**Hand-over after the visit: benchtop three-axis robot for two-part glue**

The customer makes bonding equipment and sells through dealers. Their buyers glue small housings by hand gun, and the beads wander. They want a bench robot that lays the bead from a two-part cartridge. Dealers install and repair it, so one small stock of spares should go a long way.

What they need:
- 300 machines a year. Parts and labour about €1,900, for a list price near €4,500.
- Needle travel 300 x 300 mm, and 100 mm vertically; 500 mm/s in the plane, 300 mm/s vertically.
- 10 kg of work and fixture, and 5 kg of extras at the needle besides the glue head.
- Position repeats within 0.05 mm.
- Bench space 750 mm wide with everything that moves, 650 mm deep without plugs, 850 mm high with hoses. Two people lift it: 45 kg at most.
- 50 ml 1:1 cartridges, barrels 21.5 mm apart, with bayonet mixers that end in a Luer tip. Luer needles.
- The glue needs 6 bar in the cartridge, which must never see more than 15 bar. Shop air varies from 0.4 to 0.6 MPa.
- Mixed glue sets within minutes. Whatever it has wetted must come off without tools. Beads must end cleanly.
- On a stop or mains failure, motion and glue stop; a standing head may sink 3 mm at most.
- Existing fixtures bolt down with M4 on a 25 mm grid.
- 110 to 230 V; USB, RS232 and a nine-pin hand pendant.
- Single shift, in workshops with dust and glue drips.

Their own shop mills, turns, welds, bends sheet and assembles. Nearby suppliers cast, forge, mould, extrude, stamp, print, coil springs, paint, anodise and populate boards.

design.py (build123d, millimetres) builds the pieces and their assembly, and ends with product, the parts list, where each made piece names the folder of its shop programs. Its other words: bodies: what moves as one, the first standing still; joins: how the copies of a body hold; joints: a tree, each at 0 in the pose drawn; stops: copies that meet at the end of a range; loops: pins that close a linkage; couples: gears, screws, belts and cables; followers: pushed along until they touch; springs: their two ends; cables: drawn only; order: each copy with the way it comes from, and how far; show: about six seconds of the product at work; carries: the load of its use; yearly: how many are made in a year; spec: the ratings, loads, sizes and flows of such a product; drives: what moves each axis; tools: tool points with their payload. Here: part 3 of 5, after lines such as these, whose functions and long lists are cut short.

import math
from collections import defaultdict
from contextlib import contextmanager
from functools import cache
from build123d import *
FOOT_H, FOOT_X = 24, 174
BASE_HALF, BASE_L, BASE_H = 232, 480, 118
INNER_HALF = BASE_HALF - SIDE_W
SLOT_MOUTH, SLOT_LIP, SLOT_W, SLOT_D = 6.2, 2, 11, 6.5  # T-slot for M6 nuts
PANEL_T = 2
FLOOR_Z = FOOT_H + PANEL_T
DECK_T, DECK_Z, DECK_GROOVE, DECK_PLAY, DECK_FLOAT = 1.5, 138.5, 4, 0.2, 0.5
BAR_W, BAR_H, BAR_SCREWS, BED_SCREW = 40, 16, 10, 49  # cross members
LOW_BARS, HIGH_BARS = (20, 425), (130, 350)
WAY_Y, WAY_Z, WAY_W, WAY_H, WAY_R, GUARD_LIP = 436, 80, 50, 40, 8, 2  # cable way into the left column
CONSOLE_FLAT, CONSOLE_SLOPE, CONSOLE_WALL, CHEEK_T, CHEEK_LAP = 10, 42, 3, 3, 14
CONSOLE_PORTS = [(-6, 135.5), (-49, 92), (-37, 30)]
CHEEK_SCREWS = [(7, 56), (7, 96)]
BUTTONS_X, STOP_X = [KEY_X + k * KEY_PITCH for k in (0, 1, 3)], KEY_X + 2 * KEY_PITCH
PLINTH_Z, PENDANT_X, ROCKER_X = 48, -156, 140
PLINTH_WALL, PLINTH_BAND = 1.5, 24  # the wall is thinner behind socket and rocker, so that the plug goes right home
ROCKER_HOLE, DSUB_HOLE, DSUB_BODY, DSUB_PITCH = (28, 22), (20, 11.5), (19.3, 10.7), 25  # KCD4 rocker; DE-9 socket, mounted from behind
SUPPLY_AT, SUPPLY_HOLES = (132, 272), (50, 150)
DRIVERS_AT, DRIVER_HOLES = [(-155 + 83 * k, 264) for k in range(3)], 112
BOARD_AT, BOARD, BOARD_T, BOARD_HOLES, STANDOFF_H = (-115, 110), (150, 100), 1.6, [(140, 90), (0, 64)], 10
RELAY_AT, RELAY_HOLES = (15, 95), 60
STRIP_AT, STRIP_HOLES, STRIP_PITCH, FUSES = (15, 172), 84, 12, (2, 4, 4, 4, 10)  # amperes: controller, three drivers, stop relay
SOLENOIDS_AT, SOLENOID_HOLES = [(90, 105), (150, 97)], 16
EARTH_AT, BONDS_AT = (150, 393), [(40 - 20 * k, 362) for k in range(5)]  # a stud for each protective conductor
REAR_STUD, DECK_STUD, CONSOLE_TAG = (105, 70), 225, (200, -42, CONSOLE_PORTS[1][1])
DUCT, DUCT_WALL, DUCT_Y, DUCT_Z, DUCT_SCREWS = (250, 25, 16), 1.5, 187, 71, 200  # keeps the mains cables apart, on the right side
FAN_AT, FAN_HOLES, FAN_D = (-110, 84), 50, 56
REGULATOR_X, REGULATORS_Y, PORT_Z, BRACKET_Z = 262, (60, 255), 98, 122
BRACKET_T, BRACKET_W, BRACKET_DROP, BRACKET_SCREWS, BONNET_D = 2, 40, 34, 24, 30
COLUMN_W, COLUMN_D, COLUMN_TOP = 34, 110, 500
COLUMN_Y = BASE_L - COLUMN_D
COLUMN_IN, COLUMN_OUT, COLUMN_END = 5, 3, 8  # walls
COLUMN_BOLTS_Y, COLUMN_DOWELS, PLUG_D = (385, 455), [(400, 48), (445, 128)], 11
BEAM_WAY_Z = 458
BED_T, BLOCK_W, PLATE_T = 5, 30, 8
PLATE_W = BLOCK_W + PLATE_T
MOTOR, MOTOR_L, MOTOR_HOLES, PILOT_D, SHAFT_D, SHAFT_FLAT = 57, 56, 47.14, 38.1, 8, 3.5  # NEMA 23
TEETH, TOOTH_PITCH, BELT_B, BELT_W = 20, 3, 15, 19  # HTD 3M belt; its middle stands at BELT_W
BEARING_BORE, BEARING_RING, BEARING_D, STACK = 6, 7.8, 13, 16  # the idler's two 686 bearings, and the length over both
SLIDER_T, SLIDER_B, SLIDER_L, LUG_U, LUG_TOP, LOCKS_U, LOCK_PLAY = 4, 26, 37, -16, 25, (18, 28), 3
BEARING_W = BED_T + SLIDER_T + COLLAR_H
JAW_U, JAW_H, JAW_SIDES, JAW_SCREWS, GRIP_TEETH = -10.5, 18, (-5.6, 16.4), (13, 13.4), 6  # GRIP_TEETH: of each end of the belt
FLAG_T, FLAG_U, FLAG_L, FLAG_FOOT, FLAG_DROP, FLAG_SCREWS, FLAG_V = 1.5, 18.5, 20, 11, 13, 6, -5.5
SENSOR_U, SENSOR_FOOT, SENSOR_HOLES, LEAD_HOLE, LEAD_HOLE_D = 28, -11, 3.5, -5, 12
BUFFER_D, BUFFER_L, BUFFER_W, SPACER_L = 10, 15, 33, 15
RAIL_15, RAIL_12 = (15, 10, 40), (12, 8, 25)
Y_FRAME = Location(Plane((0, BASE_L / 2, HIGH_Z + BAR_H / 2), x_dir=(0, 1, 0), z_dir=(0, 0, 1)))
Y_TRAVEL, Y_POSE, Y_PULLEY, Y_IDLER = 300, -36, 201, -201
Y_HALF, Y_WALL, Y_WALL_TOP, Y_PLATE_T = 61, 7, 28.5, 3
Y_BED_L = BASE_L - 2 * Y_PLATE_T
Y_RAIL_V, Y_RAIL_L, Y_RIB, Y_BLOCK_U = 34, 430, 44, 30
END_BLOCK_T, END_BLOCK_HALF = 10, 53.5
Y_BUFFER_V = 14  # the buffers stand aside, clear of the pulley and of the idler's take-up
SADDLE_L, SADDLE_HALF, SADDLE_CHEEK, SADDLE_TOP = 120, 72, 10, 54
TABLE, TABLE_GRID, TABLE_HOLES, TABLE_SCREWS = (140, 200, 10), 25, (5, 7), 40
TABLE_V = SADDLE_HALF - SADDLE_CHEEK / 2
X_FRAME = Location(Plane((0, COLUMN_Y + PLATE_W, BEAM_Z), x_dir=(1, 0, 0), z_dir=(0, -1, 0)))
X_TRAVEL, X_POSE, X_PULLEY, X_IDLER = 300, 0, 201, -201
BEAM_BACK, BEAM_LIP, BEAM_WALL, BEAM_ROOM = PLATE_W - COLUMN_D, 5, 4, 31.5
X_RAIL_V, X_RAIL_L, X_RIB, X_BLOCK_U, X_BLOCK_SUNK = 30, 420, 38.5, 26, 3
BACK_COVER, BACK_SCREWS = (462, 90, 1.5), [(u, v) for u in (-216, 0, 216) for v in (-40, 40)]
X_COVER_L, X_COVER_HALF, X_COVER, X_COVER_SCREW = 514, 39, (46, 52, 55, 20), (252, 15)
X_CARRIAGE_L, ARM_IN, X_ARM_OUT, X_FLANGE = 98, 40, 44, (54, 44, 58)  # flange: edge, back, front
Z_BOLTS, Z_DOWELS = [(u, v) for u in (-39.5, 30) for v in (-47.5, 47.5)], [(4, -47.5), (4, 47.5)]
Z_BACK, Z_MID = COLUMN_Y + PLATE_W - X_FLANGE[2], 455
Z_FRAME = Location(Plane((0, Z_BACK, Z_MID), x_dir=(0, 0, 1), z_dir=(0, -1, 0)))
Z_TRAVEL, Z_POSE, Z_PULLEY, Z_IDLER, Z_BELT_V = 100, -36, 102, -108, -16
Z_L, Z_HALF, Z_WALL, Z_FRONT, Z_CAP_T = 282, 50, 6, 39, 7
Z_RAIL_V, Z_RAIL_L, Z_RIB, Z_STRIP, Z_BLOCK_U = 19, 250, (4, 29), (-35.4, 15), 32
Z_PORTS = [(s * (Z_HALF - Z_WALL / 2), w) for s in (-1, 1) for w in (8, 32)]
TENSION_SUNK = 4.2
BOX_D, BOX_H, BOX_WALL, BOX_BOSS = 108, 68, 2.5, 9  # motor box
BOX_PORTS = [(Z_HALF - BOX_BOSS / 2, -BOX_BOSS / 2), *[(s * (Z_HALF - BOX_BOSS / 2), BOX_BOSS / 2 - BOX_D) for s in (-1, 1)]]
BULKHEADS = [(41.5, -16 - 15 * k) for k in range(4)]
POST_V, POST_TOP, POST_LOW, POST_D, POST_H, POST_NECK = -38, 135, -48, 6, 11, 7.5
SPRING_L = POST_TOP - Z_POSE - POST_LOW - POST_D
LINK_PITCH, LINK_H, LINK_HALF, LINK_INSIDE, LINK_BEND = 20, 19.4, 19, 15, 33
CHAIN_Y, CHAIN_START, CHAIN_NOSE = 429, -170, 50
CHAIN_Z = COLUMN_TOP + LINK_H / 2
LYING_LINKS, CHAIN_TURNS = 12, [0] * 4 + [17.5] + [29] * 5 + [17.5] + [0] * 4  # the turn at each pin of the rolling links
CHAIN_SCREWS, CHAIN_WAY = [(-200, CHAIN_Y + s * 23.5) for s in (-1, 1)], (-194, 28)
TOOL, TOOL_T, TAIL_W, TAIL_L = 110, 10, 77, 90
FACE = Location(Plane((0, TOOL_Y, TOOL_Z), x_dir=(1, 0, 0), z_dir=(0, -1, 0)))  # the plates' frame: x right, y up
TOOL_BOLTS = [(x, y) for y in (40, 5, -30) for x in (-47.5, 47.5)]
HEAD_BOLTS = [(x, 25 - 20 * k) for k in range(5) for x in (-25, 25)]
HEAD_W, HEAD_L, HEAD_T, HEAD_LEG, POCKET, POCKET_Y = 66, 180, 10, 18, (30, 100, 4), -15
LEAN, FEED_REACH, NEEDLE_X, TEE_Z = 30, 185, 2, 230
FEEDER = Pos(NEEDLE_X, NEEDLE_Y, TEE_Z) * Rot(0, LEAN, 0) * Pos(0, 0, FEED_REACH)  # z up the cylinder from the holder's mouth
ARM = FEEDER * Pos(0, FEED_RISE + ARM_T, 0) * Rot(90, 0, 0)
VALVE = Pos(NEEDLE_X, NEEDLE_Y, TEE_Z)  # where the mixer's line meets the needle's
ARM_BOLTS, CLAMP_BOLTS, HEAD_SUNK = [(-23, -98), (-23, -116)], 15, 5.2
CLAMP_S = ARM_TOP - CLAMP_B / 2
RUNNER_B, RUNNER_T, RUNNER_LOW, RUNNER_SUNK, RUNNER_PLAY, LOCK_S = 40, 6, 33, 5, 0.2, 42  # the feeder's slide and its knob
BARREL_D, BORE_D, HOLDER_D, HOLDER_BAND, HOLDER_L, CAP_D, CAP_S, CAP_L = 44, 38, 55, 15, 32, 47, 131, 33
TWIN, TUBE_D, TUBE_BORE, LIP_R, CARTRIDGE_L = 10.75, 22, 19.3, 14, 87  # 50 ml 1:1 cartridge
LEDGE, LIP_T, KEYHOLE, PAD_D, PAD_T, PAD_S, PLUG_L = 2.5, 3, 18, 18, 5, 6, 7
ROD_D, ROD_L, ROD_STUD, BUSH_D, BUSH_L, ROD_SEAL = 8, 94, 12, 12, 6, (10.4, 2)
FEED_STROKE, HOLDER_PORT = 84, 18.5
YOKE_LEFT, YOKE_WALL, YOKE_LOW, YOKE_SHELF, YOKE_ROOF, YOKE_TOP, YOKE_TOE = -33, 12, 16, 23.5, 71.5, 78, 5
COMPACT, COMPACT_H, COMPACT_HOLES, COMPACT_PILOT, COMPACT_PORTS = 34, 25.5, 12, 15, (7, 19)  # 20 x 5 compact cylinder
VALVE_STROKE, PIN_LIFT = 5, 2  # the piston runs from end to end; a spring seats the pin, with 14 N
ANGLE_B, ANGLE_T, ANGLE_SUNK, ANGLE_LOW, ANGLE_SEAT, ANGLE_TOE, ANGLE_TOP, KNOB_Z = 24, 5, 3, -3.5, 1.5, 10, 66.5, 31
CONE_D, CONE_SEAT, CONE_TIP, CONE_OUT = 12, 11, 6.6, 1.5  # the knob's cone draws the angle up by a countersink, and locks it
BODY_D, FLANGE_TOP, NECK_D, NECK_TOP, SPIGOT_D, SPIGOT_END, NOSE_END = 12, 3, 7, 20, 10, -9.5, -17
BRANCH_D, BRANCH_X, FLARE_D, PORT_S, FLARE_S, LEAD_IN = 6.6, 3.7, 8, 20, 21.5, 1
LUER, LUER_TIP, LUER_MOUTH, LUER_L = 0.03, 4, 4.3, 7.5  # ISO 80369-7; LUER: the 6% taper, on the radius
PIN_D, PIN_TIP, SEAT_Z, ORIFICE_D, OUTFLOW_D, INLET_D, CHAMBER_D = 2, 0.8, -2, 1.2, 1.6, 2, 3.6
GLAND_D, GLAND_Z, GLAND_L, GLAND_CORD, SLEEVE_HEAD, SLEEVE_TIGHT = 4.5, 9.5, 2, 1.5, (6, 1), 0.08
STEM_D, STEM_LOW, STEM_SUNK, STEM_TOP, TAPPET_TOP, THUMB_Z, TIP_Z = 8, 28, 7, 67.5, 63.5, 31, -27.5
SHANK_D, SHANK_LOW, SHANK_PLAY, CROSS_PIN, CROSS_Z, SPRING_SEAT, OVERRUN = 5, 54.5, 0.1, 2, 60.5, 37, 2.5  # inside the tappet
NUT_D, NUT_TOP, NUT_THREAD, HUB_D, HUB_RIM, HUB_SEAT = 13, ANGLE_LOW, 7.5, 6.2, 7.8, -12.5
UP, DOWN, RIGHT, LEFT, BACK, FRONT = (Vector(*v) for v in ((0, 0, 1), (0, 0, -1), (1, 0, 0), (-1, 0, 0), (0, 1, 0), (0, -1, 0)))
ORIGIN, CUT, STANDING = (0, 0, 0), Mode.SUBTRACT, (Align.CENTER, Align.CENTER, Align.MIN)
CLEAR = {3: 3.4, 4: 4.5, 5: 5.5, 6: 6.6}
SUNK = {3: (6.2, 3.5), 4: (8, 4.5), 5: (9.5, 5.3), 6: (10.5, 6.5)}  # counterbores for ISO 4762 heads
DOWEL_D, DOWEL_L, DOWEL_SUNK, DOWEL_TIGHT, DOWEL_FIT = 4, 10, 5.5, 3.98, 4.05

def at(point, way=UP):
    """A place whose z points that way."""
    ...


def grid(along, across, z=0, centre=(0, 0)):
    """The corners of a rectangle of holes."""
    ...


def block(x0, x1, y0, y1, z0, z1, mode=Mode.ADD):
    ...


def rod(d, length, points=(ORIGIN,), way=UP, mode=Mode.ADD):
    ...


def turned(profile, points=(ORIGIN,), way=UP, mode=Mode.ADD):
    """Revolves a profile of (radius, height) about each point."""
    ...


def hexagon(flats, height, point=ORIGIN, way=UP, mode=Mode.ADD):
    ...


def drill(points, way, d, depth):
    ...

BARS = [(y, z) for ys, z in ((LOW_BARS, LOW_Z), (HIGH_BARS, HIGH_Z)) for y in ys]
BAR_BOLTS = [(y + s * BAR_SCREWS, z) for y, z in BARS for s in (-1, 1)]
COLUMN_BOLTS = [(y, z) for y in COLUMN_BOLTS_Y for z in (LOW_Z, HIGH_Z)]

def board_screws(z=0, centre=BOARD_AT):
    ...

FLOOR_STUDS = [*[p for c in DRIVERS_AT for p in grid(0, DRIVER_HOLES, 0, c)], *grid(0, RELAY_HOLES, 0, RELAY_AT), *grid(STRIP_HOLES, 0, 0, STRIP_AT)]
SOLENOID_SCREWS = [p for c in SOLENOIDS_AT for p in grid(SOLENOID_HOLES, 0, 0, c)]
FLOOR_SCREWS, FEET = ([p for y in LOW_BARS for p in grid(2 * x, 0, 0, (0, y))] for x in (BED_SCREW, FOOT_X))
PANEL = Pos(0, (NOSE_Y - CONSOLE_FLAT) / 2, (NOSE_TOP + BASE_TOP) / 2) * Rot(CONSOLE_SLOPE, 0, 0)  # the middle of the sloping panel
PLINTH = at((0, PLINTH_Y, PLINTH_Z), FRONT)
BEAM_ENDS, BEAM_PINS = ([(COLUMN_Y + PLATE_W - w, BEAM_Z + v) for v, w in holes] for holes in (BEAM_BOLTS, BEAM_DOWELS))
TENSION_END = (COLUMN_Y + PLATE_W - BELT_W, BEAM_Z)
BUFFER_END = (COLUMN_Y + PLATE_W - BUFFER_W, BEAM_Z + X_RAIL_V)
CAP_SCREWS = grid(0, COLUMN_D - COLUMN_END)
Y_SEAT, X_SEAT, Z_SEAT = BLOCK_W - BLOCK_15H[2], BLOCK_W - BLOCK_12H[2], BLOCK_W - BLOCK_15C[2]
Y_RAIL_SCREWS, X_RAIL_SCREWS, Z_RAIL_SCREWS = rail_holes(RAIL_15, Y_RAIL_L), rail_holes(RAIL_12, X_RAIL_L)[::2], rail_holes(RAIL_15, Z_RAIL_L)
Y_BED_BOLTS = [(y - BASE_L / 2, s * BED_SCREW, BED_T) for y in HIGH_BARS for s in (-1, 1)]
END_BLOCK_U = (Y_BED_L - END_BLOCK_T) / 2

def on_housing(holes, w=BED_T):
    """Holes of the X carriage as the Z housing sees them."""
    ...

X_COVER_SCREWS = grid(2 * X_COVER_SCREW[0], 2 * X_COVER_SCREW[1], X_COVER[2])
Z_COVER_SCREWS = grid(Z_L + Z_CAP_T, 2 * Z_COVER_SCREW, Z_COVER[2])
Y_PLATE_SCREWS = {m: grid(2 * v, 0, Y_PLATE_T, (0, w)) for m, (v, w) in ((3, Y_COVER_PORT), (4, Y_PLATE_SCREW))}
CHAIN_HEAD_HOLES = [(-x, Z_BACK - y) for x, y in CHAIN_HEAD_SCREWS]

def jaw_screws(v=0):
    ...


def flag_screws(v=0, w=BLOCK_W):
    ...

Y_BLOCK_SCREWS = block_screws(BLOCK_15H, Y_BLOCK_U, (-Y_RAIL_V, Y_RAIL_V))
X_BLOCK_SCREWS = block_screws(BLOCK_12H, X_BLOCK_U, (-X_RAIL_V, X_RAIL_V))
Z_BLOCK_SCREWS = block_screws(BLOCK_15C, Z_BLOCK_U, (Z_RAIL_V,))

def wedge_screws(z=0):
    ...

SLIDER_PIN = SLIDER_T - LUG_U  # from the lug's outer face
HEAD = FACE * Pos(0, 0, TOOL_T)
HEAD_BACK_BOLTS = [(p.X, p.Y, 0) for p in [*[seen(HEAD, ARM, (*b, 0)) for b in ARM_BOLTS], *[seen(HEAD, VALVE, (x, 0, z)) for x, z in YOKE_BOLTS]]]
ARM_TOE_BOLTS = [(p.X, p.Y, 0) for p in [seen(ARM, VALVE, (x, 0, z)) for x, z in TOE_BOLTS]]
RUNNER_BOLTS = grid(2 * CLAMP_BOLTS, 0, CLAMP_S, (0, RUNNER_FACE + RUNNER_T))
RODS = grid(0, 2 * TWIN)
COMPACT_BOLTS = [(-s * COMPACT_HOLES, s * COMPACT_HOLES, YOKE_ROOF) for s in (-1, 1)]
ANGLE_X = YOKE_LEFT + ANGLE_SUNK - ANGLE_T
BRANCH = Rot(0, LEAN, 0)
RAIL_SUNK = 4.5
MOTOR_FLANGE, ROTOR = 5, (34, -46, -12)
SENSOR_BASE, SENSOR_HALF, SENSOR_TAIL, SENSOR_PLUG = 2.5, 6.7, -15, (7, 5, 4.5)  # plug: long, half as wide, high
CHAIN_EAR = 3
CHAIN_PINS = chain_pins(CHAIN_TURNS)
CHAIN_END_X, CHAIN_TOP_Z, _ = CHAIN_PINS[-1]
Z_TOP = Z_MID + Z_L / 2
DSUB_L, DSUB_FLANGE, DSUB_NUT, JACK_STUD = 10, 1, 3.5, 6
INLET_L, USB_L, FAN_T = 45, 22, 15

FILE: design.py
@cache
def make_fan():
    with BuildPart() as fan:
        with BuildSketch():
            RectangleRounded(60, 60, 4)
            Circle(FAN_D / 2 + 0.5, mode=CUT)
        extrude(amount=FAN_T)
        rod(26, FAN_T - 2, [(0, 0, 2)])
        with Locations((0, 0, FAN_T - 1)), PolarLocations(0, 2):
            Box(FAN_D + 2, 3, 2)
        with Locations((0, 0, 7.5)), PolarLocations(19, 7):
            Box(16, 13, 1, rotation=(35, 0, 0))
        drill(grid(FAN_HOLES, FAN_HOLES), UP, CLEAR[4], FAN_T)
    return fan.part


# ---------------------------------------------------------------- on the floor
SUPPLY, DRIVER, EAR_T = (115, 215, 30), (75, 118, 34), 3


@cache
def make_power_supply():
    w, d, h = SUPPLY
    with BuildPart() as supply:
        Box(w, d, h, align=STANDING)
        block(-w / 2 + 2, w / 2 - 2, d / 2 - 16, d / 2, 18, h, CUT)
        with Locations((0, d / 2 - 8, 18)), GridLocations(9.5, 0, 10, 1):  # terminal barriers
            Box(1.2, 16, 6, align=STANDING)
        with Locations((0, -50, h)), GridLocations(7, 0, 9, 1):
            Box(3.5, 55, 4, mode=CUT)
        drill(grid(*SUPPLY_HOLES), UP, 4, 5)
    return supply.part


@cache
def make_driver():
    w, d, h = DRIVER
    with BuildPart() as driver:
        Box(w, d + 4, EAR_T, align=STANDING)
        Box(w, d - 16, h, align=STANDING)
        with Locations((-12, 0, h)), GridLocations(6, 0, 8, 1):  # heat sink
            Box(3.5, d, 12, mode=CUT)
        for y in (-32, 2, 32):  # plugs: signals, supply, motor
            block(20, 35, y - 12, y + 12, h, h + 8)
        drill(grid(0, DRIVER_HOLES), UP, CLEAR[4], EAR_T)
    return driver.part


RELAY_H, STRIP_B, STRIP_H, STRIP_ROW = 47, 40, 18, 14
FUSE, FUSE_BLADES, FUSE_CLIPS = (3.8, 11, 9), (0.8, 11, 7.5), (0.77, 11, 7.5)  # ISO 8820-3 mini blade fuse
FUSE_SEATS = [(STRIP_PITCH * (k - 2.5), 0, STRIP_H) for k in range(len(FUSES))]


@cache
def make_relay():
    with BuildPart() as relay:
        Box(16, RELAY_HOLES + 9, EAR_T, align=STANDING)
        Box(33, 50, RELAY_H, align=STANDING)
        drill(grid(0, RELAY_HOLES), UP, CLEAR[4], EAR_T)
    return relay.part


@cache
def make_terminal_strip():
    with BuildPart() as terminals:
        Box(STRIP_HOLES + 10, 22, EAR_T, align=STANDING)
        Box(6 * STRIP_PITCH, STRIP_B, STRIP_H, align=STANDING)
        with Locations((0, 0, STRIP_H)), GridLocations(STRIP_PITCH, 0, 7, 1):
            Box(1.5, STRIP_B, 5, align=STANDING)
        with Locations(*[at(p, DOWN) for p in FUSE_SEATS]):
            Box(*FUSE_CLIPS, align=STANDING, mode=CUT)
        drill(grid(STRIP_HOLES, 0), UP, CLEAR[4], EAR_T)
    return terminals.part


@cache
def make_fuse():
    with BuildPart() as fuse:
        Box(*FUSE, align=STANDING)
        with Locations(at(ORIGIN, DOWN)):
            Box(*FUSE_BLADES, align=STANDING)
    return fuse.part


@cache
def make_duct():
    length, wide, high = DUCT
    with BuildPart() as duct:
        Box(length, wide, high - DUCT_WALL, align=STANDING)
        block(-length, length, DUCT_WALL - wide / 2, wide / 2 - DUCT_WALL, DUCT_WALL, high, CUT)
        drill(grid(DUCT_SCREWS, 0), UP, CLEAR[3], DUCT_WALL)
    return duct.part


@cache
def make_duct_lid():
    length, wide, high = DUCT
    with BuildPart() as lid:  # its clips are drawn as plain skirts
        block(-length / 2, length / 2, -wide / 2 - 1, wide / 2 + 1, high - 5, high)
        Box(length, wide, high - DUCT_WALL, align=STANDING, mode=CUT)
    return lid.part


SOLENOID_H, SOLENOID_PORTS, COIL, COILS_Y = 18, [(0, -14, 6), (0, 14, 4), (0, 26, 4)], (22, 32, 22), (-40, 50)


@cache
def make_solenoid_valve(coils):
    """5/2 with one coil, 5/3 with two; push-in ports on top: supply, then the two outlets."""
    with BuildPart() as valve:
        block(-13, 13, -24, 34, 0, SOLENOID_H)
        with Locations(*[(0, y) for y in COILS_Y[:coils]]):
            Box(*COIL, align=STANDING)
        for x, y, d in SOLENOID_PORTS:
            rod(d + 5, 10, [(x, y, SOLENOID_H)])
            drill([(x, y, SOLENOID_H + 10)], DOWN, d, 6)
        drill(grid(SOLENOID_HOLES, 0), UP, 4, 8)
    return valve.part


TAG_T, LOCK_T = 0.8, 0.5


@cache
def make_earth_tag():
    with BuildPart() as tag:
        rod(8, TAG_T)
        block(0, 10, -2, 2, 0, TAG_T)
        rod(4, 8, [(8, 0, 2)], RIGHT)
        drill([ORIGIN], UP, 4.3, TAG_T)
    return tag.part


# ---------------------------------------------------------------- air; a regulator's origin is where its ports cross
G14, G18, BODY, BODY_TOP, BODY_LOW, BONNET_H = 13.2, 9.7, 40, BRACKET_Z - PORT_Z, -18, 10
GAUGE_PORT = (BODY / 2, 0, 5)


@cache
def make_regulator(filtered):
    with BuildPart() as body:
        with BuildSketch(Plane.XY.offset(BODY_LOW)):
            RectangleRounded(BODY, BODY, 4)
        extrude(amount=BODY_TOP - BODY_LOW)
        rod(BONNET_D, BONNET_H, [(0, 0, BODY_TOP)])
        rod(18, 24, [(0, 0, BODY_TOP + BONNET_H)])
        for way in (FRONT, BACK):
            drill([way * (BODY / 2)], -way, G14, 10)
        drill([FRONT * (BODY / 2)], BACK, 6, BODY)
        drill([GAUGE_PORT], LEFT, G18, 8)
        if filtered:
            rod(16, 16, [(0, 0, BODY_LOW)], DOWN)  # filter element
    return body.part


@cache
def make_regulator_knob():
    with BuildPart() as knob:
        turned([(9, 0), (14, 0), (14, 29), (13, 31), (0, 32), (0, 24), (9, 24)])
        with PolarLocations(14.6, 12):
            drill([(0, 0, 10)], UP, 2.6, 22)
    return knob.part


@cache
def make_lock_ring():
    with BuildPart() as ring:
        turned([(BONNET_D / 2, 0), (19.5, 0), (19.5, 3), (17.5, BONNET_H - BRACKET_T), (BONNET_D / 2, BONNET_H - BRACKET_T)])
        with PolarLocations(20.2, 8):
            drill([ORIGIN], UP, 4, BONNET_H)
    return ring.part


BOWL_L = 50


@cache
def make_bowl():
    with BuildPart() as bowl:
        turned([(14, 0), (16, 0), (16, 8 - BOWL_L), (14, 3 - BOWL_L), (8, -BOWL_L), (3, -BOWL_L), (3, 2 - BOWL_L), (7.5, 2 - BOWL_L),
                (12.5, 4.5 - BOWL_L), (14, 8.5 - BOWL_L)])
    return bowl.part


@cache
def make_drain():
    with BuildPart() as drain:
        turned([(0, 2), (3, 2), (3, 0), (5, 0), (5, -8), (2.5, -9), (2, -14), (0, -14)])
        hexagon(12, 6, way=DOWN)
    return drain.part


GAUGE_D, GAUGE_BACK, GAUGE_L = 39, 6, 19


@cache
def make_gauge():
    with BuildPart() as gauge:
        rod(G18, 7, way=DOWN)
        hexagon(12, GAUGE_BACK)
        turned([(0, 0), (GAUGE_D / 2 - 1.5, 0), (GAUGE_D / 2, 1.5), (GAUGE_D / 2, GAUGE_L), (0, GAUGE_L)], [(0, 0, GAUGE_BACK)])
    return gauge.part


@cache
def make_gauge_bezel():
    r = GAUGE_D / 2
    with BuildPart() as bezel:
        turned([(r, -3), (r + 0.6, -3), (r + 0.6, 5), (r - 1, 6), (r - 2.5, 6), (r - 2.5, 0), (r, 0)])
    return bezel.part


@cache
def make_gauge_dial():
    with BuildPart() as dial:
        rod(GAUGE_D - 5, 3)
        with Locations((0, 0, 3)), PolarLocations(14, 11, -45, 270, endpoint=True):
            Box(4, 0.7, 0.8, mode=CUT)
        block(-3, 13, -0.6, 0.6, 3, 4)
        rod(4, 4.5)
    return dial.part


COUPLING_L = 38


@cache
def make_air_coupling():
    with BuildPart() as coupling:
        turned([(3, -9), (G14 / 2, -9), (G14 / 2, 0), (9, 0), (9, 14), (11.5, 14), (11.5, 22), (10.5, 23), (10.5, 26), (11.5, 27), (11.5, 33),
                (9, 34), (9, COUPLING_L), (6.5, COUPLING_L), (6.5, 16), (3, 16)])
        with BuildSketch():
            RegularPolygon(10.5, 6, major_radius=False)
            Circle(8, mode=CUT)
        extrude(amount=9)
    return coupling.part


@cache
def make_fitting(thread, tube, rise, reach=0, through=0):
    """A push-in fitting whose thread points down. reach: an elbow's leg along x, rise above the seat; through: how far a straight leg goes on."""
    d, stud_l = tube + 5.5, 4.5 if thread < 8 else 8
    with BuildPart() as fitting:
        rod(thread, stud_l, way=DOWN)
        hexagon(max(thread + 1, 8), min(rise - d / 2, 7) if reach else rise)
        rod(d - 1, rise + (through or d / 2))
        if reach:
            rod(d, reach - 2, [(0, 0, rise)], RIGHT)
            rod(d - 1.5, reach, [(0, 0, rise)], RIGHT)
            drill([(0, 0, rise)], RIGHT, 2.5, reach)
            drill([(reach, 0, rise)], LEFT, tube, 6)
        drill([(0, 0, -stud_l)], UP, 2.5, stud_l + rise + (through or 1))
        if through:
            drill([(0, 0, rise + through)], DOWN, tube, 6)
    return fitting.part


TEE, ELBOW_6 = (G14, 6, 20, 19, 17), (G14, 6, 18, 19)
STRAIGHT_6, STRAIGHT_4 = (G14, 6, 7, 0, 10), (5, 4, 8, 0, 7)
FEED_ELBOW, VALVE_ELBOW = (5, 4, 13, 20), (5, 4, 12, 17)
BULKHEAD = (10, 4, 23, 17)
RELIEF_PORT = (-17, 0, TEE[2])  # on the tee, opposite its leg


@cache
def make_air_tee():
    """Its third port takes the relief valve, by a wider passage than the air comes in by."""
    with BuildPart() as tee:
        add(make_fitting(*TEE))
        rod(14, 14, [(-3, 0, TEE[2])], LEFT)
        drill([RELIEF_PORT], RIGHT, G18, 8)
        drill([RELIEF_PORT], RIGHT, 4, 16.5)
    return tee.part


@cache
def make_relief_valve():
    with BuildPart() as valve:
        rod(G18, 7, way=DOWN)
        hexagon(13, 6)
        rod(11, 18, [(0, 0, 6)])
        drill([(0, 0, -7)], UP, 4, 23)
        drill([(-6, 0, 13)], RIGHT, 3, 12)  # vents
    return valve.part


@cache
def make_bulkhead_elbow():
    with BuildPart() as elbow:
        add(make_fitting(*BULKHEAD))
        rod(9, 10, [(0, 0, -8)], DOWN)
        drill([(0, 0, -18)], UP, 2.5, 12)
        drill([(0, 0, -18)], UP, 4, 6)
    return elbow.part


FLOW_L = 48


@cache
def make_flow_control():
    with BuildPart() as valve:
        rod(11, FLOW_L, [(0, 0, -FLOW_L / 2)])
        rod(13, FLOW_L - 6, [(0, 0, 3 - FLOW_L / 2)])
        block(-9, 5, -5, 5, -11, 11)
        turned([(0, 0), (10, 0), (10, 13), (7.5, 13), (7.5, 21), (3, 21), (3, 28), (0, 28)], way=RIGHT)
        drill([(-6.5, -5, s * 8) for s in (-1, 1)], BACK, 3.2, 10)
        drill([(0, 0, -FLOW_L / 2)], UP, 2.5, FLOW_L)
        for way in (UP, DOWN):
            drill([way * (FLOW_L / 2)], -way, 4, 6)
    return valve.part


# ---------------------------------------------------------------- valve and cartridge
ROD_OUT = YOKE_TOP - STEM_TOP


@cache
def make_compact_cylinder():
    with BuildPart() as body:
        with BuildSketch():
            RectangleRounded(COMPACT, COMPACT, 3)
            with Locations(*[(x, -COMPACT / 2) for x in (-4, 10)]):  # sensor grooves
                Rectangle(1.5, 2, mode=CUT)
        extrude(amount=COMPACT_H)
        rod(COMPACT_PILOT, 1.5, way=DOWN)
        drill([(0, 0, 6)], UP, 20, 10 + VALVE_STROKE)
        drill([(0, 0, 6)], DOWN, STEM_D + 0.06, 8)
        drill([(x, y, 0) for x, y, _ in COMPACT_BOLTS], UP, 4, COMPACT_H)
        for z in COMPACT_PORTS:
            drill([(-COMPACT / 2, 0, z)], RIGHT, 5, 5)
            drill([(-COMPACT / 2, 0, z)], RIGHT, 1.5, 8)
    return body.part


@cache
def make_compact_piston():
    with BuildPart() as piston:
        rod(STEM_D, ROD_OUT + 10, [(0, 0, -ROD_OUT)])
        rod(19.9, 6, [(0, 0, 8)])
        rod(12, 10, [(0, 0, 6)])
        drill([(0, 0, -ROD_OUT)], UP, 4, 8)
    return piston.part


KNOB_STUD, KNOB_HUB, WING_STUD, THUMB_STUD = 14, 8.5, 16, 5


@cache
def make_knob():
    with BuildPart() as knob:
        rod(14, KNOB_HUB)
        with BuildSketch(Plane.XY.offset(KNOB_HUB)) as star:
            Circle(12.5)
            with PolarLocations(15, 7):
                Circle(4.2, mode=CUT)
            fillet(star.vertices(), 1.5)
        extrude(amount=9)
        rod(5, KNOB_STUD, way=DOWN)
    return knob.part


@cache
def make_wing_screw():
    with BuildPart() as screw:
        turned([(0, -WING_STUD), (2, -WING_STUD), (2, 0), (4, 0), (3, 5), (0, 5)])
        with BuildSketch(Plane.XZ) as wings:
            Polygon((-3, 1), (3, 1), (8, 7), (7, 12), (3, 11), (0, 4), (-3, 11), (-7, 12), (-8, 7), align=None)
        extrude(wings.sketch, 0.9, both=True)
    return screw.part


@cache
def make_thumb_screw():
    with BuildPart() as screw:
        turned([(0, -THUMB_STUD), (1, -THUMB_STUD), (1.5, 0.5 - THUMB_STUD), (1.5, 0), (3, 0), (3, 2.7), (2.7, 3), (0, 3)])
    return screw.part


CARTRIDGE_TOP, OUTLET_L, OUTLET_D = LEDGE + LIP_T - 0.2, 8, 11
PLUG_GAP = 1  # under the pads, drawn back
PLUG_S, PLUG_STROKE = PAD_S - PLUG_GAP - PLUG_L, FEED_STROKE - PLUG_GAP
BAYONET_R, BAYONET_B, BAYONET_S, HOOK_T = 10, 10, -CARTRIDGE_L - 3, 2.5  # the mixer goes on with a quarter turn

@cache
def make_cartridge():
    floor = PLUG_S - PLUG_STROKE
    with BuildPart() as cartridge:
        with BuildSketch(Plane.XY.offset(LEDGE)):
            SlotCenterToCenter(2 * TWIN, 2 * LIP_R, 90)
        extrude(amount=CARTRIDGE_TOP - LEDGE)
        turned([(0, LEDGE), (TUBE_D / 2, LEDGE), (TUBE_D / 2, 1 - CARTRIDGE_L), (TUBE_D / 2 - 1, -CARTRIDGE_L), (0, -CARTRIDGE_L)], RODS)
        rod(OUTLET_D, OUTLET_L + 2, [(0, 0, 2 - CARTRIDGE_L)], DOWN)
        for s in (-1, 1):  # bayonet hooks
            block(-BAYONET_B / 2, BAYONET_B / 2, s * (BAYONET_R + 0.3), s * (BAYONET_R + 0.3 + HOOK_T), -CARTRIDGE_L, BAYONET_S - HOOK_T)
            block(-BAYONET_B / 2, BAYONET_B / 2, s * (BAYONET_R - 3), s * (BAYONET_R + 0.3), BAYONET_S, BAYONET_S - HOOK_T)
        drill(grid(0, 2 * TWIN, CARTRIDGE_TOP), DOWN, TUBE_BORE, CARTRIDGE_TOP - floor)
        drill(grid(0, 5.6, floor), DOWN, 3, OUTLET_L + 3)
    return cartridge.part


@cache
def make_cartridge_plug():
    with BuildPart() as plug:
        rod(TUBE_BORE - 0.06, PLUG_L)
    return plug.part


MIXER_WEDGE = 5.5  # its Luer tip wedges in the valve's port as the feeder is slid down
MIXER_END, MIXER_BORE, BLADES, BLADE_L = PORT_S - MIXER_WEDGE - FEED_REACH, 5.4, 12, 4.8
MIXER_MOUTH = -CARTRIDGE_L - OUTLET_L


@cache
def make_mixer():
    neck, r, tip = MIXER_MOUTH - 3 - BLADES * BLADE_L, MIXER_BORE / 2, LUER_TIP / 2
    with BuildPart() as mixer:
        with BuildSketch(Plane.XY.offset(BAYONET_S)):
            Circle(BAYONET_R)
            Rectangle(BAYONET_B, 2 * BAYONET_R, mode=Mode.INTERSECT)
            Circle(OUTLET_D / 2, mode=CUT)
        extrude(amount=2)
        turned([(OUTLET_D / 2, -CARTRIDGE_L - 1), (OUTLET_D / 2 + 1, -CARTRIDGE_L - 1), (OUTLET_D / 2 + 1, MIXER_MOUTH - 1),
                (r + 0.8, MIXER_MOUTH - 4), (r + 0.8, neck),
                (tip + 9 * LUER, MIXER_END + 9), (tip, MIXER_END), (INLET_D / 2, MIXER_END), (INLET_D / 2, MIXER_END + 9), (r, neck),
                (r, MIXER_MOUTH - 3),
                (OUTLET_D / 2 - 1, MIXER_MOUTH), (OUTLET_D / 2, MIXER_MOUTH)])
    return mixer.part


@cache
def make_mixer_element():
    """Half turns, left and right by turns, each square to the one before."""
    with BuildPart() as element:
        for k in range(BLADES):
            blade = Solid.extrude_linear_with_rotation(Face.make_rect(MIXER_BORE - 0.1, 0.6), ORIGIN, (0, 0, BLADE_L), (-1) ** k * 180)
            with Locations(Pos(0, 0, MIXER_MOUTH - 3 - (k + 1) * BLADE_L) * Rot(0, 0, 90 * k)):
                add(blade, clean=False)
    return element.part


@cache
def make_needle():
    hub = HUB_SEAT + 1
    luer = lambda z: (1.97 + LUER * (z - NOSE_END), z)  # drawn home on its taper
    with BuildPart() as needle:
        turned([luer(hub), (HUB_RIM / 2, hub), (HUB_RIM / 2, HUB_SEAT), (HUB_D / 2, HUB_SEAT), (HUB_D / 2, NOSE_END - 1), (0.6, TIP_Z), (0.3, TIP_Z),
                (1.8, NOSE_END - 1), luer(NOSE_END)])
    return needle.part


# ================================================================ assembly: every copy's place, body and step
PLACES, BODIES, JOINS, ORDER = defaultdict(list), defaultdict(list), [], []
bench, carrier = [ORDER], ["frame"]
WORLD = Location()


def spot(place, *point):
    return tuple((place * Pos(*point)).position)


def heading(frame, way):
    return (frame * Pos(*way)).position - frame.position


def listed(vector):
    return [round(v, 4) + 0.0 for v in vector]


@contextmanager
def on(body):
    """What is fitted meanwhile moves with that body."""
    carrier.append(body)
    yield
    carrier.pop()


@contextmanager
def aside(name, way, travel, **more):
    """What is fitted meanwhile is built on the bench, and then comes from that way as one."""
    bench.append([])
    yield
    steps = bench.pop()
    bench[-1] += [{"group": name, "steps": steps}, {"put": ["@" + name], **(more or {"from": listed(way), "travel": travel})}]


def copies(piece, *places, body=None):
    names = [f"{piece}-{len(PLACES[piece]) + k + 1}" for k in range(len(places))]
    PLACES[piece] += places
    BODIES[body or carrier[-1]] += names
    return names


def put(names, way=None, travel=60, **more):
    bench[-1].append({"put": names, **({"from": listed(way), "travel": travel} if way else {}), **more})
    return names


def fit(piece, places, way=None, travel=60, **more):
    return put(copies(piece, *(places if isinstance(places, list) else [places])), way, travel, **more)


def screws(kind, m, length, frame, points, way, sunk=0):
    """Screws that go that way into the face at points, their heads sunk so deep."""
    return fit(f"{kind} screw M{m}x{length}", [frame * at(Vector(*p) + way * sunk, -way) for p in points], heading(frame, -way), length + sunk + 4)


def join(how, others, *names):
    JOINS.extend([name, other, how] for name in names for other in others)


def clinch(sheet, *places):
    """Studs that are pressed flush into the sheet's far face."""
    join("press", sheet, *fit("Stud M4x10", list(places), heading(places[0], DOWN), 20))


def nuts(m, place, points):
    fit(f"Nut M{m}", [place * Pos(p) for p in points], heading(place, UP), 20)


def earth(place, turn, stud=True):
    """One ring terminal and a toothed washer, under the nut of a stud that stands at that place, or under a screw."""
    tag, top = place * Rot(0, 0, turn), [(0, 0, TAG_T + LOCK_T)]
    fit("Earth tag", tag, heading(place, UP), 20)
    fit("Toothed washer", place * Pos(0, 0, TAG_T), heading(place, UP), 20)
    if stud:
        nuts(4, place, top)
    else:
        screws("Button", 4, 8, place, top, DOWN)
    return tag


def dowels(piece, place, points, way=UP):
    """Pressed into the face at points, and standing out that way."""
    join("press", piece, *fit("Dowel 4x10", [place * at(p, way) * Pos(0, 0, -DOWEL_SUNK) for p in points], heading(place, way), 15))


def raised_buffer(place):
    fit("Buffer spacer", place, heading(place, UP), 15)
    fit("Buffer", place * Pos(0, 0, SPACER_L), heading(place, UP), 15)


# Set screws, the screws of idlers, jaws, guide blocks and pads, spring posts, tappet stem and knob cone are set with threadlocker

# ---------------------------------------------------------------- base frame and electrics
FLOOR, DUCT_AT = Pos(0, 0, FLOOR_Z), at((INNER_HALF, DUCT_Y, DUCT_Z), LEFT)
dowels(fit("Left side", Pos(-BASE_HALF, 0, FOOT_H)), WORLD, [(-BASE_HALF, y, z) for y, z in COLUMN_DOWELS], LEFT)
for y, z in BARS:
    with aside(f"cross member at {y}", RIGHT, 60):
        bar = fit("Cross member", Pos(0, y, z))
        for s in (-1, 1):
            dowels(bar, WORLD, [(s * INNER_HALF, y, z)], RIGHT * s)
        if y in HIGH_BARS:
            dowels(bar, WORLD, [(0, y, z + BAR_H / 2)])
with aside("right side", RIGHT, 60):
    dowels(fit("Right side", Pos(BASE_HALF, 0, FOOT_H)), WORLD, [(BASE_HALF, y, z) for y, z in COLUMN_DOWELS], RIGHT)
    fit("Cable duct", DUCT_AT, LEFT, 20)
    screws("Button", 3, 6, DUCT_AT, grid(DUCT_SCREWS, 0, DUCT_WALL), DOWN)
for s in (-1, 1):
    screws("Cap", 6, 35, WORLD, [(s * BASE_HALF, y, z) for y, z in BAR_BOLTS], LEFT * s, SLOT_D)
with aside("floor tray", DOWN, 120):
    floor = fit("Floor", Pos(0, 0, FOOT_H))
    join("press", floor, *fit("Standoff", [Pos(p) for p in board_screws(FOOT_H)], DOWN, 20))
    clinch(floor, *[Pos(x, y, FOOT_H) for x, y, *_ in (*FLOOR_STUDS, EARTH_AT, *BONDS_AT)])
    EARTH_TAG = earth(FLOOR * Pos(*EARTH_AT), 0)
    BOND_TAGS = [earth(FLOOR * Pos(*p), turn) for p, turn in zip(BONDS_AT, (0, 270, 90, 90, 180))]
    fit("Controller board", Pos(*BOARD_AT, FOOT_H + STANDOFF_H), UP)
    screws("Button", 3, 6, WORLD, board_screws(FOOT_H + STANDOFF_H + BOARD_T), DOWN)
    fit("Power supply", FLOOR * Pos(*SUPPLY_AT), UP)
    screws("Button", 4, 6, WORLD, grid(*SUPPLY_HOLES, FOOT_H, SUPPLY_AT), UP)
    fit("Stepper driver", [FLOOR * Pos(*c) for c in DRIVERS_AT], UP)
    fit("Stop relay", FLOOR * Pos(*RELAY_AT), UP)
    terminals = fit("Terminal strip", FLOOR * Pos(*STRIP_AT), UP)
    nuts(4, FLOOR * Pos(0, 0, EAR_T), FLOOR_STUDS)
    for amperes, p in zip(FUSES, FUSE_SEATS):
        join("press", terminals, *fit(f"Fuse {amperes} A", FLOOR * Pos(*STRIP_AT) * Pos(p), UP, 20))  # in the holder's spring clips
    for name, p in zip(("Solenoid valve", "Feeder solenoid valve"), SOLENOIDS_AT):
        fit(name, FLOOR * Pos(*p), UP)
    screws("Button", 4, 8, Pos(0, 0, FOOT_H), SOLENOID_SCREWS, UP)
screws("Button", 5, 10, Pos(0, 0, FOOT_H), FLOOR_SCREWS, UP)
fit("Foot", [Pos(p) for p in FEET], DOWN, 30)


# ---------------------------------------------------------------- one belt axis
def guides(frame, rail_name, block_name, rails, seat, rail, holes, screw_l, pose, block_u, moving):
    fit(rail_name, [frame * Pos(0, v, seat) for v in rails], heading(frame, UP))
    screws("Cap", 3, screw_l, frame, [(u, v, seat + rail[1]) for v in rails for u in holes], DOWN, RAIL_SUNK)
    with on(moving):
        for s in (1, -1):
            fit(block_name, [frame * Pos(pose + s * block_u, v, seat) for v in rails], heading(frame, LEFT), 320)


DRIVES = {}


def belt_drive(axis, frame, pulley, idler, home, pose, moving, motor, belt, clock=0):
    """Motor with pulley, idler on its tension block, home sensor and belt."""
    out, parts = heading(frame, UP), {"frame": frame, "pulley_u": pulley, "idler_u": idler, "on": carrier[-1]}
    shaft, pin = frame * Pos(pulley, 0, 0), frame * Pos(idler, 0, BED_T + SLIDER_T)
    with aside(f"{axis} motor", -out, 120):
        parts["motor"] = put(copies(motor, shaft * Rot(0, 0, clock)) + copies(motor + " rotor", shaft, body=f"{axis} rotor"))
        with on(f"{axis} rotor"):
            parts["pulley"] = fit("Pulley", shaft * Pos(0, 0, BELT_W), out, 30)
            for way in (RIGHT, BACK):
                fit("Set screw M4x4", shaft * at(way * (SHAFT_FLAT + 4) + UP * BELT_W, way), heading(frame, way), 12)
    screws("Cap", 4, 12, shaft, grid(MOTOR_HOLES, MOTOR_HOLES, -MOTOR_FLANGE), UP)
    with aside(f"{axis} tensioner", out, 60):
        slider = fit("Tension block", frame * Pos(idler - SLIDER_PIN, 0, BED_T))
        join("press", slider, *fit("Idler pin", pin, -out, 30))
        hub = copies("Idler hub", frame * Pos(idler, 0, BEARING_W))
        parts["idler"] = put(copies("Idler", frame * Pos(idler, 0, BELT_W), body=f"{axis} idler") + hub, out, 30)[:1]
        fit("Washer M3", frame * Pos(idler, 0, BEARING_W + STACK), out, 20)
        screws("Button", 3, 6, frame, [(idler, 0, BEARING_W + STACK + 0.5)], DOWN)
    screws("Button", 3, 8, pin, [(u, 0, 0) for u in LOCKS_U], DOWN)
    sensor = frame * Pos(home + SENSOR_U, 0, BED_T)
    fit("Home sensor", sensor, out)
    screws("Button", 3, 6, sensor, grid(0, 2 * SENSOR_HOLES, SENSOR_BASE, (SENSOR_FOOT, 0)), DOWN)
    parts["belt"] = fit(belt, shaft * Pos(0, 0, BELT_W), in_place="threaded")
    with on(moving):  # the belt's ends are clamped slack and in the open, before the carriage goes on
        jaws = frame * Pos(pose + JAW_U, 0, BLOCK_W)
        parts["jaw"] = fit("Toothed jaw", jaws, out, 30)
        fit("Back jaw", jaws, out, 30)
        screws("Cap", 3, 10, jaws, wedge_screws(), DOWN)
    DRIVES[axis] = parts


def home_flag(place, v=0):
    fit("Home flag", place * Pos(FLAG_U, v + FLAG_T / 2, BLOCK_W) * Rot(180, 0, 0), heading(place, DOWN), 30)
    screws("Button", 3, 8, place, flag_screws(v, BLOCK_W - FLAG_T), UP)


# ---------------------------------------------------------------- Y axis and console
SADDLE = Y_FRAME * Pos(Y_POSE, 0, 0)
with aside("y axis", UP, 150):
    fit("Y bed", Y_FRAME)
    guides(Y_FRAME, "Y rail", "Y block", (-Y_RAIL_V, Y_RAIL_V), Y_SEAT, RAIL_15, Y_RAIL_SCREWS, 12, Y_POSE, Y_BLOCK_U, "table")
    belt_drive("y", Y_FRAME, Y_PULLEY, Y_IDLER, Y_TRAVEL / 2, Y_POSE, "table", "Motor", "Long belt")
    for s in (-1, 1):
        end = Y_FRAME * Rot(0, 0, 90 * s) * Pos(0, -END_BLOCK_U, 0) * Rot(90, 0, 0)
        with aside(f"end block {s}", UP, 60):
            fit("Y end block", end)
            fit("Buffer", end * at((Y_BUFFER_V, BUFFER_W, -END_BLOCK_T / 2), DOWN), heading(end, DOWN), 15)
        screws("Cap", 4, 30, end, grid(2 * Y_RAIL_V, 0, 0, (0, PLATE_W)), FRONT, 7)
    screws("Cap", 4, 16, Y_FRAME, [(-Y_BED_L / 2, 0, BELT_W)], RIGHT, SUNK[4][1])
screws("Cap", 5, 16, Y_FRAME, Y_BED_BOLTS, DOWN)
with on("table"):
    with aside("saddle", UP, 60):
        saddle = fit("Saddle", SADDLE)
        home_flag(SADDLE)
        dowels(saddle, SADDLE, grid(0, 2 * TABLE_V, SADDLE_TOP))
    screws("Cap", 3, 8, SADDLE, Y_BLOCK_SCREWS, DOWN, SUNK[3][1])
    screws("Cap", 3, 12, SADDLE, jaw_screws(), DOWN, SUNK[3][1])
fit("Y cover", Y_FRAME, UP)
for s in (-1, 1):
    end = Y_FRAME * Rot(0, 0, 90 * s) * Pos(0, -Y_BED_L / 2, 0) * Rot(90, 0, 0)
    fit("Y end plate", end, BACK * s, 30)
    for m, length in ((3, 8), (4, 10)):
        screws("Button", m, length, end, Y_PLATE_SCREWS[m], DOWN)
with on("table"):
    fit("Table", SADDLE * Pos(0, 0, SADDLE_TOP), UP, 30)
    screws("Countersunk", 5, 20, SADDLE, grid(2 * TABLE_SCREWS, 2 * TABLE_V, SADDLE_TOP + TABLE[2]), DOWN)


def d_socket(place, wall):
    """A nine-pin socket behind its wall; gives the place of its solder cups."""
    flange = place * Pos(0, 0, -wall - DSUB_FLANGE)
    put(copies("Socket shell", flange) + copies("Socket insert", flange), heading(place, DOWN), 50)
    fit("Jack screw", [place * Pos(p) for p in grid(DSUB_PITCH, 0)], heading(place, UP), 12)
    return spot(flange, 0, 0, -DSUB_L)


STOP, ROCKER, PENDANT = PANEL * Pos(STOP_X, 0, 0), PLINTH * Pos(ROCKER_X, 0, 0), PLINTH * Pos(PENDANT_X, 0, 0)
with aside("console", FRONT, 80):
    console, face = fit("Console", WORLD), heading(PANEL, UP)
    fit("Push button", [PANEL * Pos(x, 0, 0) for x in BUTTONS_X], face)
    fit("Button nut", [PANEL * Pos(x, 0, -CONSOLE_WALL - 3) for x in BUTTONS_X], -face, 40)
    put(copies("Stop collar", STOP) + copies("Stop head", STOP, body="stop head"), face)
    fit("Stop contacts", STOP, -face, 45)
    join("snap", console, put(copies("Rocker frame", ROCKER) + copies("Rocker", ROCKER, body="rocker"), FRONT, 40)[0])
    PENDANT_CUPS = d_socket(PENDANT, PLINTH_WALL)
    CONSOLE_EARTH = earth(at(CONSOLE_TAG, BACK), 180, stud=False)
for s in (-1, 1):
    end = Location(Plane((s * BASE_HALF + min(s, 0) * CHEEK_T, 0, 0), x_dir=BACK, z_dir=RIGHT))
    fit("Console end", end, RIGHT * s, 20)
    screws("Button", 3, 8, WORLD, [(s * (BASE_HALF + CHEEK_T), y, z) for y, z in CONSOLE_PORTS + CHEEK_SCREWS], LEFT * s)


# ---------------------------------------------------------------- bridge and X axis: left column, beam, right column, each onto its dowels
def column_screws(s, m, length, holes):
    screws("Cap", m, length, WORLD, [(s * (BASE_HALF + COLUMN_W), y, z) for y, z in holes], LEFT * s, COLUMN_W - COLUMN_IN)


def column_cap(s, z, way):
    cap = at((s * (BASE_HALF + COLUMN_W / 2), COLUMN_Y + COLUMN_D / 2, z), way)
    fit("Column cap", cap, -way, 20)
    screws("Button", 3, 8, cap, CAP_SCREWS, UP)


def raise_column(s, name):
    with aside(name.lower(), RIGHT * s, 60):
        column = fit(name, Pos(s * BASE_HALF, COLUMN_Y, FLOOR_Z))
        if s < 0:
            join("snap", column, *fit("Edge guard", [at((-BASE_HALF, WAY_Y, z), RIGHT) for z in (WAY_Z, BEAM_WAY_Z)], RIGHT, 15))
        raised_buffer(at((s * BASE_HALF, *BUFFER_END), LEFT * s))
        column_cap(s, FOOT_H, UP)
    column_screws(s, 6, 25, COLUMN_BOLTS)


CARRIAGE = X_FRAME * Pos(X_POSE, 0, 0)
raise_column(-1, "Left column")
with aside("x axis", RIGHT, 60):
    beam = fit("Beam", X_FRAME)
    for s in (-1, 1):
        dowels(beam, WORLD, [(s * BASE_HALF, y, z) for y, z in BEAM_PINS], RIGHT * s)
    guides(X_FRAME, "X rail", "X block", (-X_RAIL_V, X_RAIL_V), X_SEAT, RAIL_12, X_RAIL_SCREWS, 10, X_POSE, X_BLOCK_U, "carriage")
    belt_drive("x", X_FRAME, X_PULLEY, X_IDLER, X_TRAVEL / 2, X_POSE, "carriage", "Motor", "Long belt")
    with on("carriage"):
        with aside("x carriage", FRONT, 60):
            x_carriage = fit("X carriage", CARRIAGE)
            home_flag(CARRIAGE)
            dowels(x_carriage, CARRIAGE, [(u, v, X_FLANGE[2]) for u, v in Z_DOWELS])
        screws("Cap", 3, 8, CARRIAGE, X_BLOCK_SCREWS, DOWN, X_BLOCK_SUNK)
        screws("Cap", 3, 12, CARRIAGE, jaw_screws(), DOWN, SUNK[3][1])
column_screws(-1, 6, 20, BEAM_ENDS)
raise_column(1, "Right column")
column_screws(1, 6, 20, BEAM_ENDS)
column_screws(-1, 4, 20, [TENSION_END])
for s, name in ((-1, "Left column-1"), (1, "Right column-1")):
    holes = COLUMN_BOLTS + BEAM_ENDS + [TENSION_END] * (s < 0)
    join("snap", [name], *fit("Hole plug", [at((s * (BASE_HALF + COLUMN_W), y, z), RIGHT * s) for y, z in holes], RIGHT * s, 10))
fit("Beam end plate", [X_FRAME * Rot(0, 0, a) * Pos(X_COVER_SCREW[0], 0, PLATE_W) for a in (0, 180)], FRONT, 30)
fit("X cover", X_FRAME, FRONT, 30)
screws("Button", 4, 25, X_FRAME, X_COVER_SCREWS, DOWN)

# ---------------------------------------------------------------- Z axis
SLIDE, Z_DRIVE = Z_FRAME * Pos(Z_POSE, 0, 0), Z_FRAME * Pos(0, Z_BELT_V, 0)
TOP_CAP, BOTTOM_CAP = (Pos(0, Z_BACK, z) * Rot(0, 0, 180) for z in (Z_TOP, Z_TOP - Z_L - Z_CAP_T))
BULKHEAD_TURNS = (115, 145, 180, 180)
SPRING_ENDS = [(Z_FRAME * Pos(u, POST_V, Z_STRIP[1] + POST_NECK)).position for u in (Z_POSE + POST_LOW, POST_TOP)]
with on("carriage"):
    with aside("z axis", FRONT, 120):
        fit("Z housing", Z_FRAME)
        guides(Z_FRAME, "Z rail", "Z block", (Z_RAIL_V,), Z_SEAT, RAIL_15, Z_RAIL_SCREWS, 12, Z_POSE, Z_BLOCK_U, "head")
        belt_drive("z", Z_DRIVE, Z_PULLEY, Z_IDLER, Z_TRAVEL / 2, Z_POSE, "head", "Brake motor", "Short belt", 180)
        fit("Spring post", Z_FRAME * Pos(POST_TOP, POST_V, Z_STRIP[1]), FRONT, 40)
    screws("Cap", 5, 16, Z_FRAME, on_housing(Z_BOLTS), DOWN)
    with on("head"):
        with aside("z carriage", FRONT, 60):
            fit("Z carriage", SLIDE)
            home_flag(SLIDE, Z_BELT_V)
            fit("Spring post", SLIDE * at((POST_LOW, POST_V, BLOCK_W), DOWN), BACK, 20)
        screws("Cap", 3, 8, SLIDE, Z_BLOCK_SCREWS, DOWN, SUNK[3][1])
        screws("Cap", 3, 12, SLIDE, jaw_screws(Z_BELT_V), DOWN, SUNK[3][1])
    fit("Balance spring", Pos(SPRING_ENDS[0] + UP * POST_D / 2), UP, SPRING_L + 20)
    with aside("bottom cap", DOWN, 50):
        fit("Z bottom cap", BOTTOM_CAP)
        raised_buffer(BOTTOM_CAP * Pos(Z_RAIL_V, BUFFER_W, Z_CAP_T))
    screws("Button", 3, 12, BOTTOM_CAP, [(v, w, 0) for v, w in Z_PORTS], UP)
    screws("Cap", 4, 20, BOTTOM_CAP, [(Z_BELT_V, BELT_W, 0)], UP, TENSION_SUNK)
    with aside("top cap", UP, 110):
        fit("Z top cap", TOP_CAP)
        raised_buffer(TOP_CAP * at((Z_RAIL_V, BUFFER_W, 0), DOWN))
        BULKHEAD_PLACES = [TOP_CAP * Pos(v, w, Z_CAP_T) * Rot(0, 0, turn) for (v, w), turn in zip(BULKHEADS, BULKHEAD_TURNS)]
        fit("Bulkhead elbow", BULKHEAD_PLACES, UP, 30)
        fit("Chain head", Pos(CHAIN_END_X, CHAIN_Y, CHAIN_TOP_Z) * Rot(0, 180, 0), DOWN, 30)
        screws("Countersunk", 3, 8, TOP_CAP, [(v, w, -3) for v, w in CHAIN_HEAD_HOLES], UP)
    screws("Button", 3, 12, TOP_CAP, [(v, w, Z_CAP_T) for v, w in Z_PORTS], DOWN)
    # The Z axis's three leads and four tubes are plugged in, and led out over the chain's head, before the box closes.
    with aside("motor box", None, None, path=[[0, 0, -20], [0, 130, 0]]):
        fit("Motor box", TOP_CAP * Pos(0, 0, -BOX_H))
        fit("Motor box floor", TOP_CAP * Pos(0, 0, -BOX_H - PANEL_T), DOWN, 20)
        screws("Button", 3, 8, TOP_CAP, [(v, w, -BOX_H - PANEL_T) for v, w in BOX_PORTS], UP)
    screws("Button", 3, 12, TOP_CAP, [(v, w, Z_CAP_T) for v, w in BOX_PORTS], DOWN)
    fit("Z cover", Z_FRAME, FRONT, 30)
    screws("Button", 3, 12, Z_FRAME, Z_COVER_SCREWS, DOWN)

# The chain's links snap together. All have hinges, but those that never leave the beam count to the frame
fit("Chain foot", Pos(CHAIN_START, CHAIN_Y, CHAIN_Z), UP, 30)
screws("Button", 3, 8, WORLD, [(x, y, COLUMN_TOP + CHAIN_EAR) for x, y in CHAIN_SCREWS], DOWN)
for k in range(LYING_LINKS):
    fit("Chain link", Pos(CHAIN_START + k * LINK_PITCH, CHAIN_Y, CHAIN_Z), in_place="opened")
LINKS = [f"link {k + 1}" for k in range(len(CHAIN_PINS) - 1)]
LINK_PLACES = [Pos(x, CHAIN_Y, z) * Rot(0, -angle, 0) for x, z, angle in CHAIN_PINS[:-1]]
for link, place in zip(LINKS, LINK_PLACES):
    put(copies("Chain link", place, body=link), in_place="opened")

# ---------------------------------------------------------------- covers
# Base, columns and beam are open up to here: the cables and tubes are laid in and plugged, and then covered.
fit("Duct lid", DUCT_AT, path=[[-6, 0, 0], [0, 0, 2], [-8, 0, 0], [0, 330, 0]])
DECK_TAGS = []
for s in (-1, 1):
    with aside(f"deck {s}", BACK, BASE_L + 10):
        place = Pos(s * (INNER_HALF + Y_HALF) / 2, BASE_L / 2, DECK_Z)
        clinch(fit("Deck", place), place * at((0, DECK_STUD, DECK_T), DOWN))
        DECK_TAGS.append(earth(place * at((0, DECK_STUD, 0), DOWN), 90))
    column_cap(s, COLUMN_TOP, DOWN)
fit("Beam back cover", X_FRAME * Pos(0, 0, BEAM_BACK - BACK_COVER[2]), BACK, 20)
screws("Button", 3, 6, X_FRAME, [(u, v, BEAM_BACK - BACK_COVER[2]) for u, v in BACK_SCREWS], UP)

# ---------------------------------------------------------------- glue head
# All that the glue wets is changed by hand, with the head raised and the pads drawn back:
#   Mixer: slacken the knob behind the arm and slide the feeder up to its stop, which draws the tip straight out of the valve; lock it, and
#     twist the mixer off. With the new one on, push the feeder down until the taper is home, and lock it there.
#   Cartridge, with the mixer off: take off the latch, and slide the cartridge out to the left.
#   Valve, with the feeder up: slacken the thumb screw, back the knob off four turns and draw the angle down; take off the needle nut.
#     Pushed up again, the new pin finds the tappet's hole and loads its spring; tighten the knob, then the thumb screw.
ALONG, ACROSS = heading(FEEDER, UP), heading(FEEDER, RIGHT)
COMPACT_AT = VALVE * Pos(0, 0, YOKE_TOP)
VALVE_ELBOWS = [COMPACT_AT * Pos(-COMPACT / 2, 0, z) * Rot(tilt, 0, 0) * Rot(0, -90, 0) for z, tilt in zip(COMPACT_PORTS, (-60, 0))]
FEED_ELBOW_AT, FEED_TOP_AT = FEEDER * Pos(HOLDER_PORT, 0, 0) * Rot(180, 0, 0), FEEDER * Pos(0, 0, CAP_S + CAP_L)
PISTON_S = PAD_S + PAD_T + ROD_L

with on("head"):
    fit("Tool plate", FACE, FRONT, 30)
    screws("Cap", 5, 12, FACE, [(x, y, TOOL_T) for x, y in TOOL_BOLTS[:4]], DOWN, SUNK[5][1])
    with aside("glue head", FRONT, 100):
        fit("Head plate", HEAD)
        with aside("arm", FRONT, 30):
            fit("Feeder arm", ARM)
            with on("feeder"):
                with aside("feeder slide", FRONT, 30):
                    fit("Clamp base", FEEDER * Pos(0, 0, CLAMP_S))
                    fit("Feeder slide", FEEDER, BACK, 20)
                    screws("Countersunk", 4, 12, FEEDER, RUNNER_BOLTS, FRONT)
                FEEDER_LOCK = fit("Clamp knob", ARM * at((0, LOCK_S, 0), DOWN), BACK, 20) + ["Feeder arm-1"]
            with aside("valve", FRONT, 60):
                fit("Valve bracket", VALVE)
                with aside("valve actuator", UP, 100):
                    put(copies("Compact cylinder", COMPACT_AT) + copies("Compact piston", COMPACT_AT, body="tappet"))
                    with on("pin"), aside("tappet", DOWN, 20):
                        tappet = fit("Tappet", VALVE)
                        fit("Seat spring", VALVE * Pos(0, 0, SPRING_SEAT), UP, 35)
                        put(copies("Tappet stem", VALVE, body="tappet"), UP, 20)
                        join("press", tappet, *fit("Dowel 2x8", VALVE * at((STEM_D / 2, 0, CROSS_Z), LEFT), RIGHT, 15))
                    fit("Valve elbow", VALVE_ELBOWS, LEFT, 15)
                screws("Button", 4, 16, VALVE, COMPACT_BOLTS, UP)
                with aside("valve nozzle", DOWN, 80):
                    valve_body = fit("Valve body", VALVE)
                    join("weld", valve_body, *fit("Mixer socket", VALVE * BRANCH, RIGHT, 15))  # by ultrasound
                    fit("Tappet seal", VALVE * Pos(0, 0, GLAND_Z + GLAND_L / 2), UP, 20)
                    join("press", valve_body, *fit("Seal sleeve", VALVE, UP, 20))
                    put(copies("Valve pin", VALVE, body="pin"), UP, 30)
                    fit("Needle angle", VALVE, DOWN, 30)
                    join("press", valve_body, *fit("Needle", VALVE, DOWN, 15))
                    fit("Needle nut", VALVE, DOWN, 30)
                with aside("valve knob", LEFT, 20):
                    fit("Clamp knob", VALVE * at((ANGLE_X - CONE_OUT, 0, KNOB_Z), LEFT))
                    fit("Knob cone", VALVE * at((ANGLE_X - CONE_OUT, 0, KNOB_Z), RIGHT), RIGHT, 20)
                put(copies("Thumb screw", VALVE * at((PIN_D / 2 + THUMB_STUD, 0, THUMB_Z), RIGHT), body="pin"), RIGHT, 20)
            screws("Cap", 3, 12, ARM, ARM_TOE_BOLTS, UP, SUNK[3][1])
        screws("Cap", 4, 10, HEAD, HEAD_BACK_BOLTS, UP, HEAD_SUNK)
    screws("Cap", 5, 12, HEAD, [(x, y, HEAD_T) for x, y in HEAD_BOLTS[:2] + HEAD_BOLTS[-2:]], DOWN, SUNK[5][1])
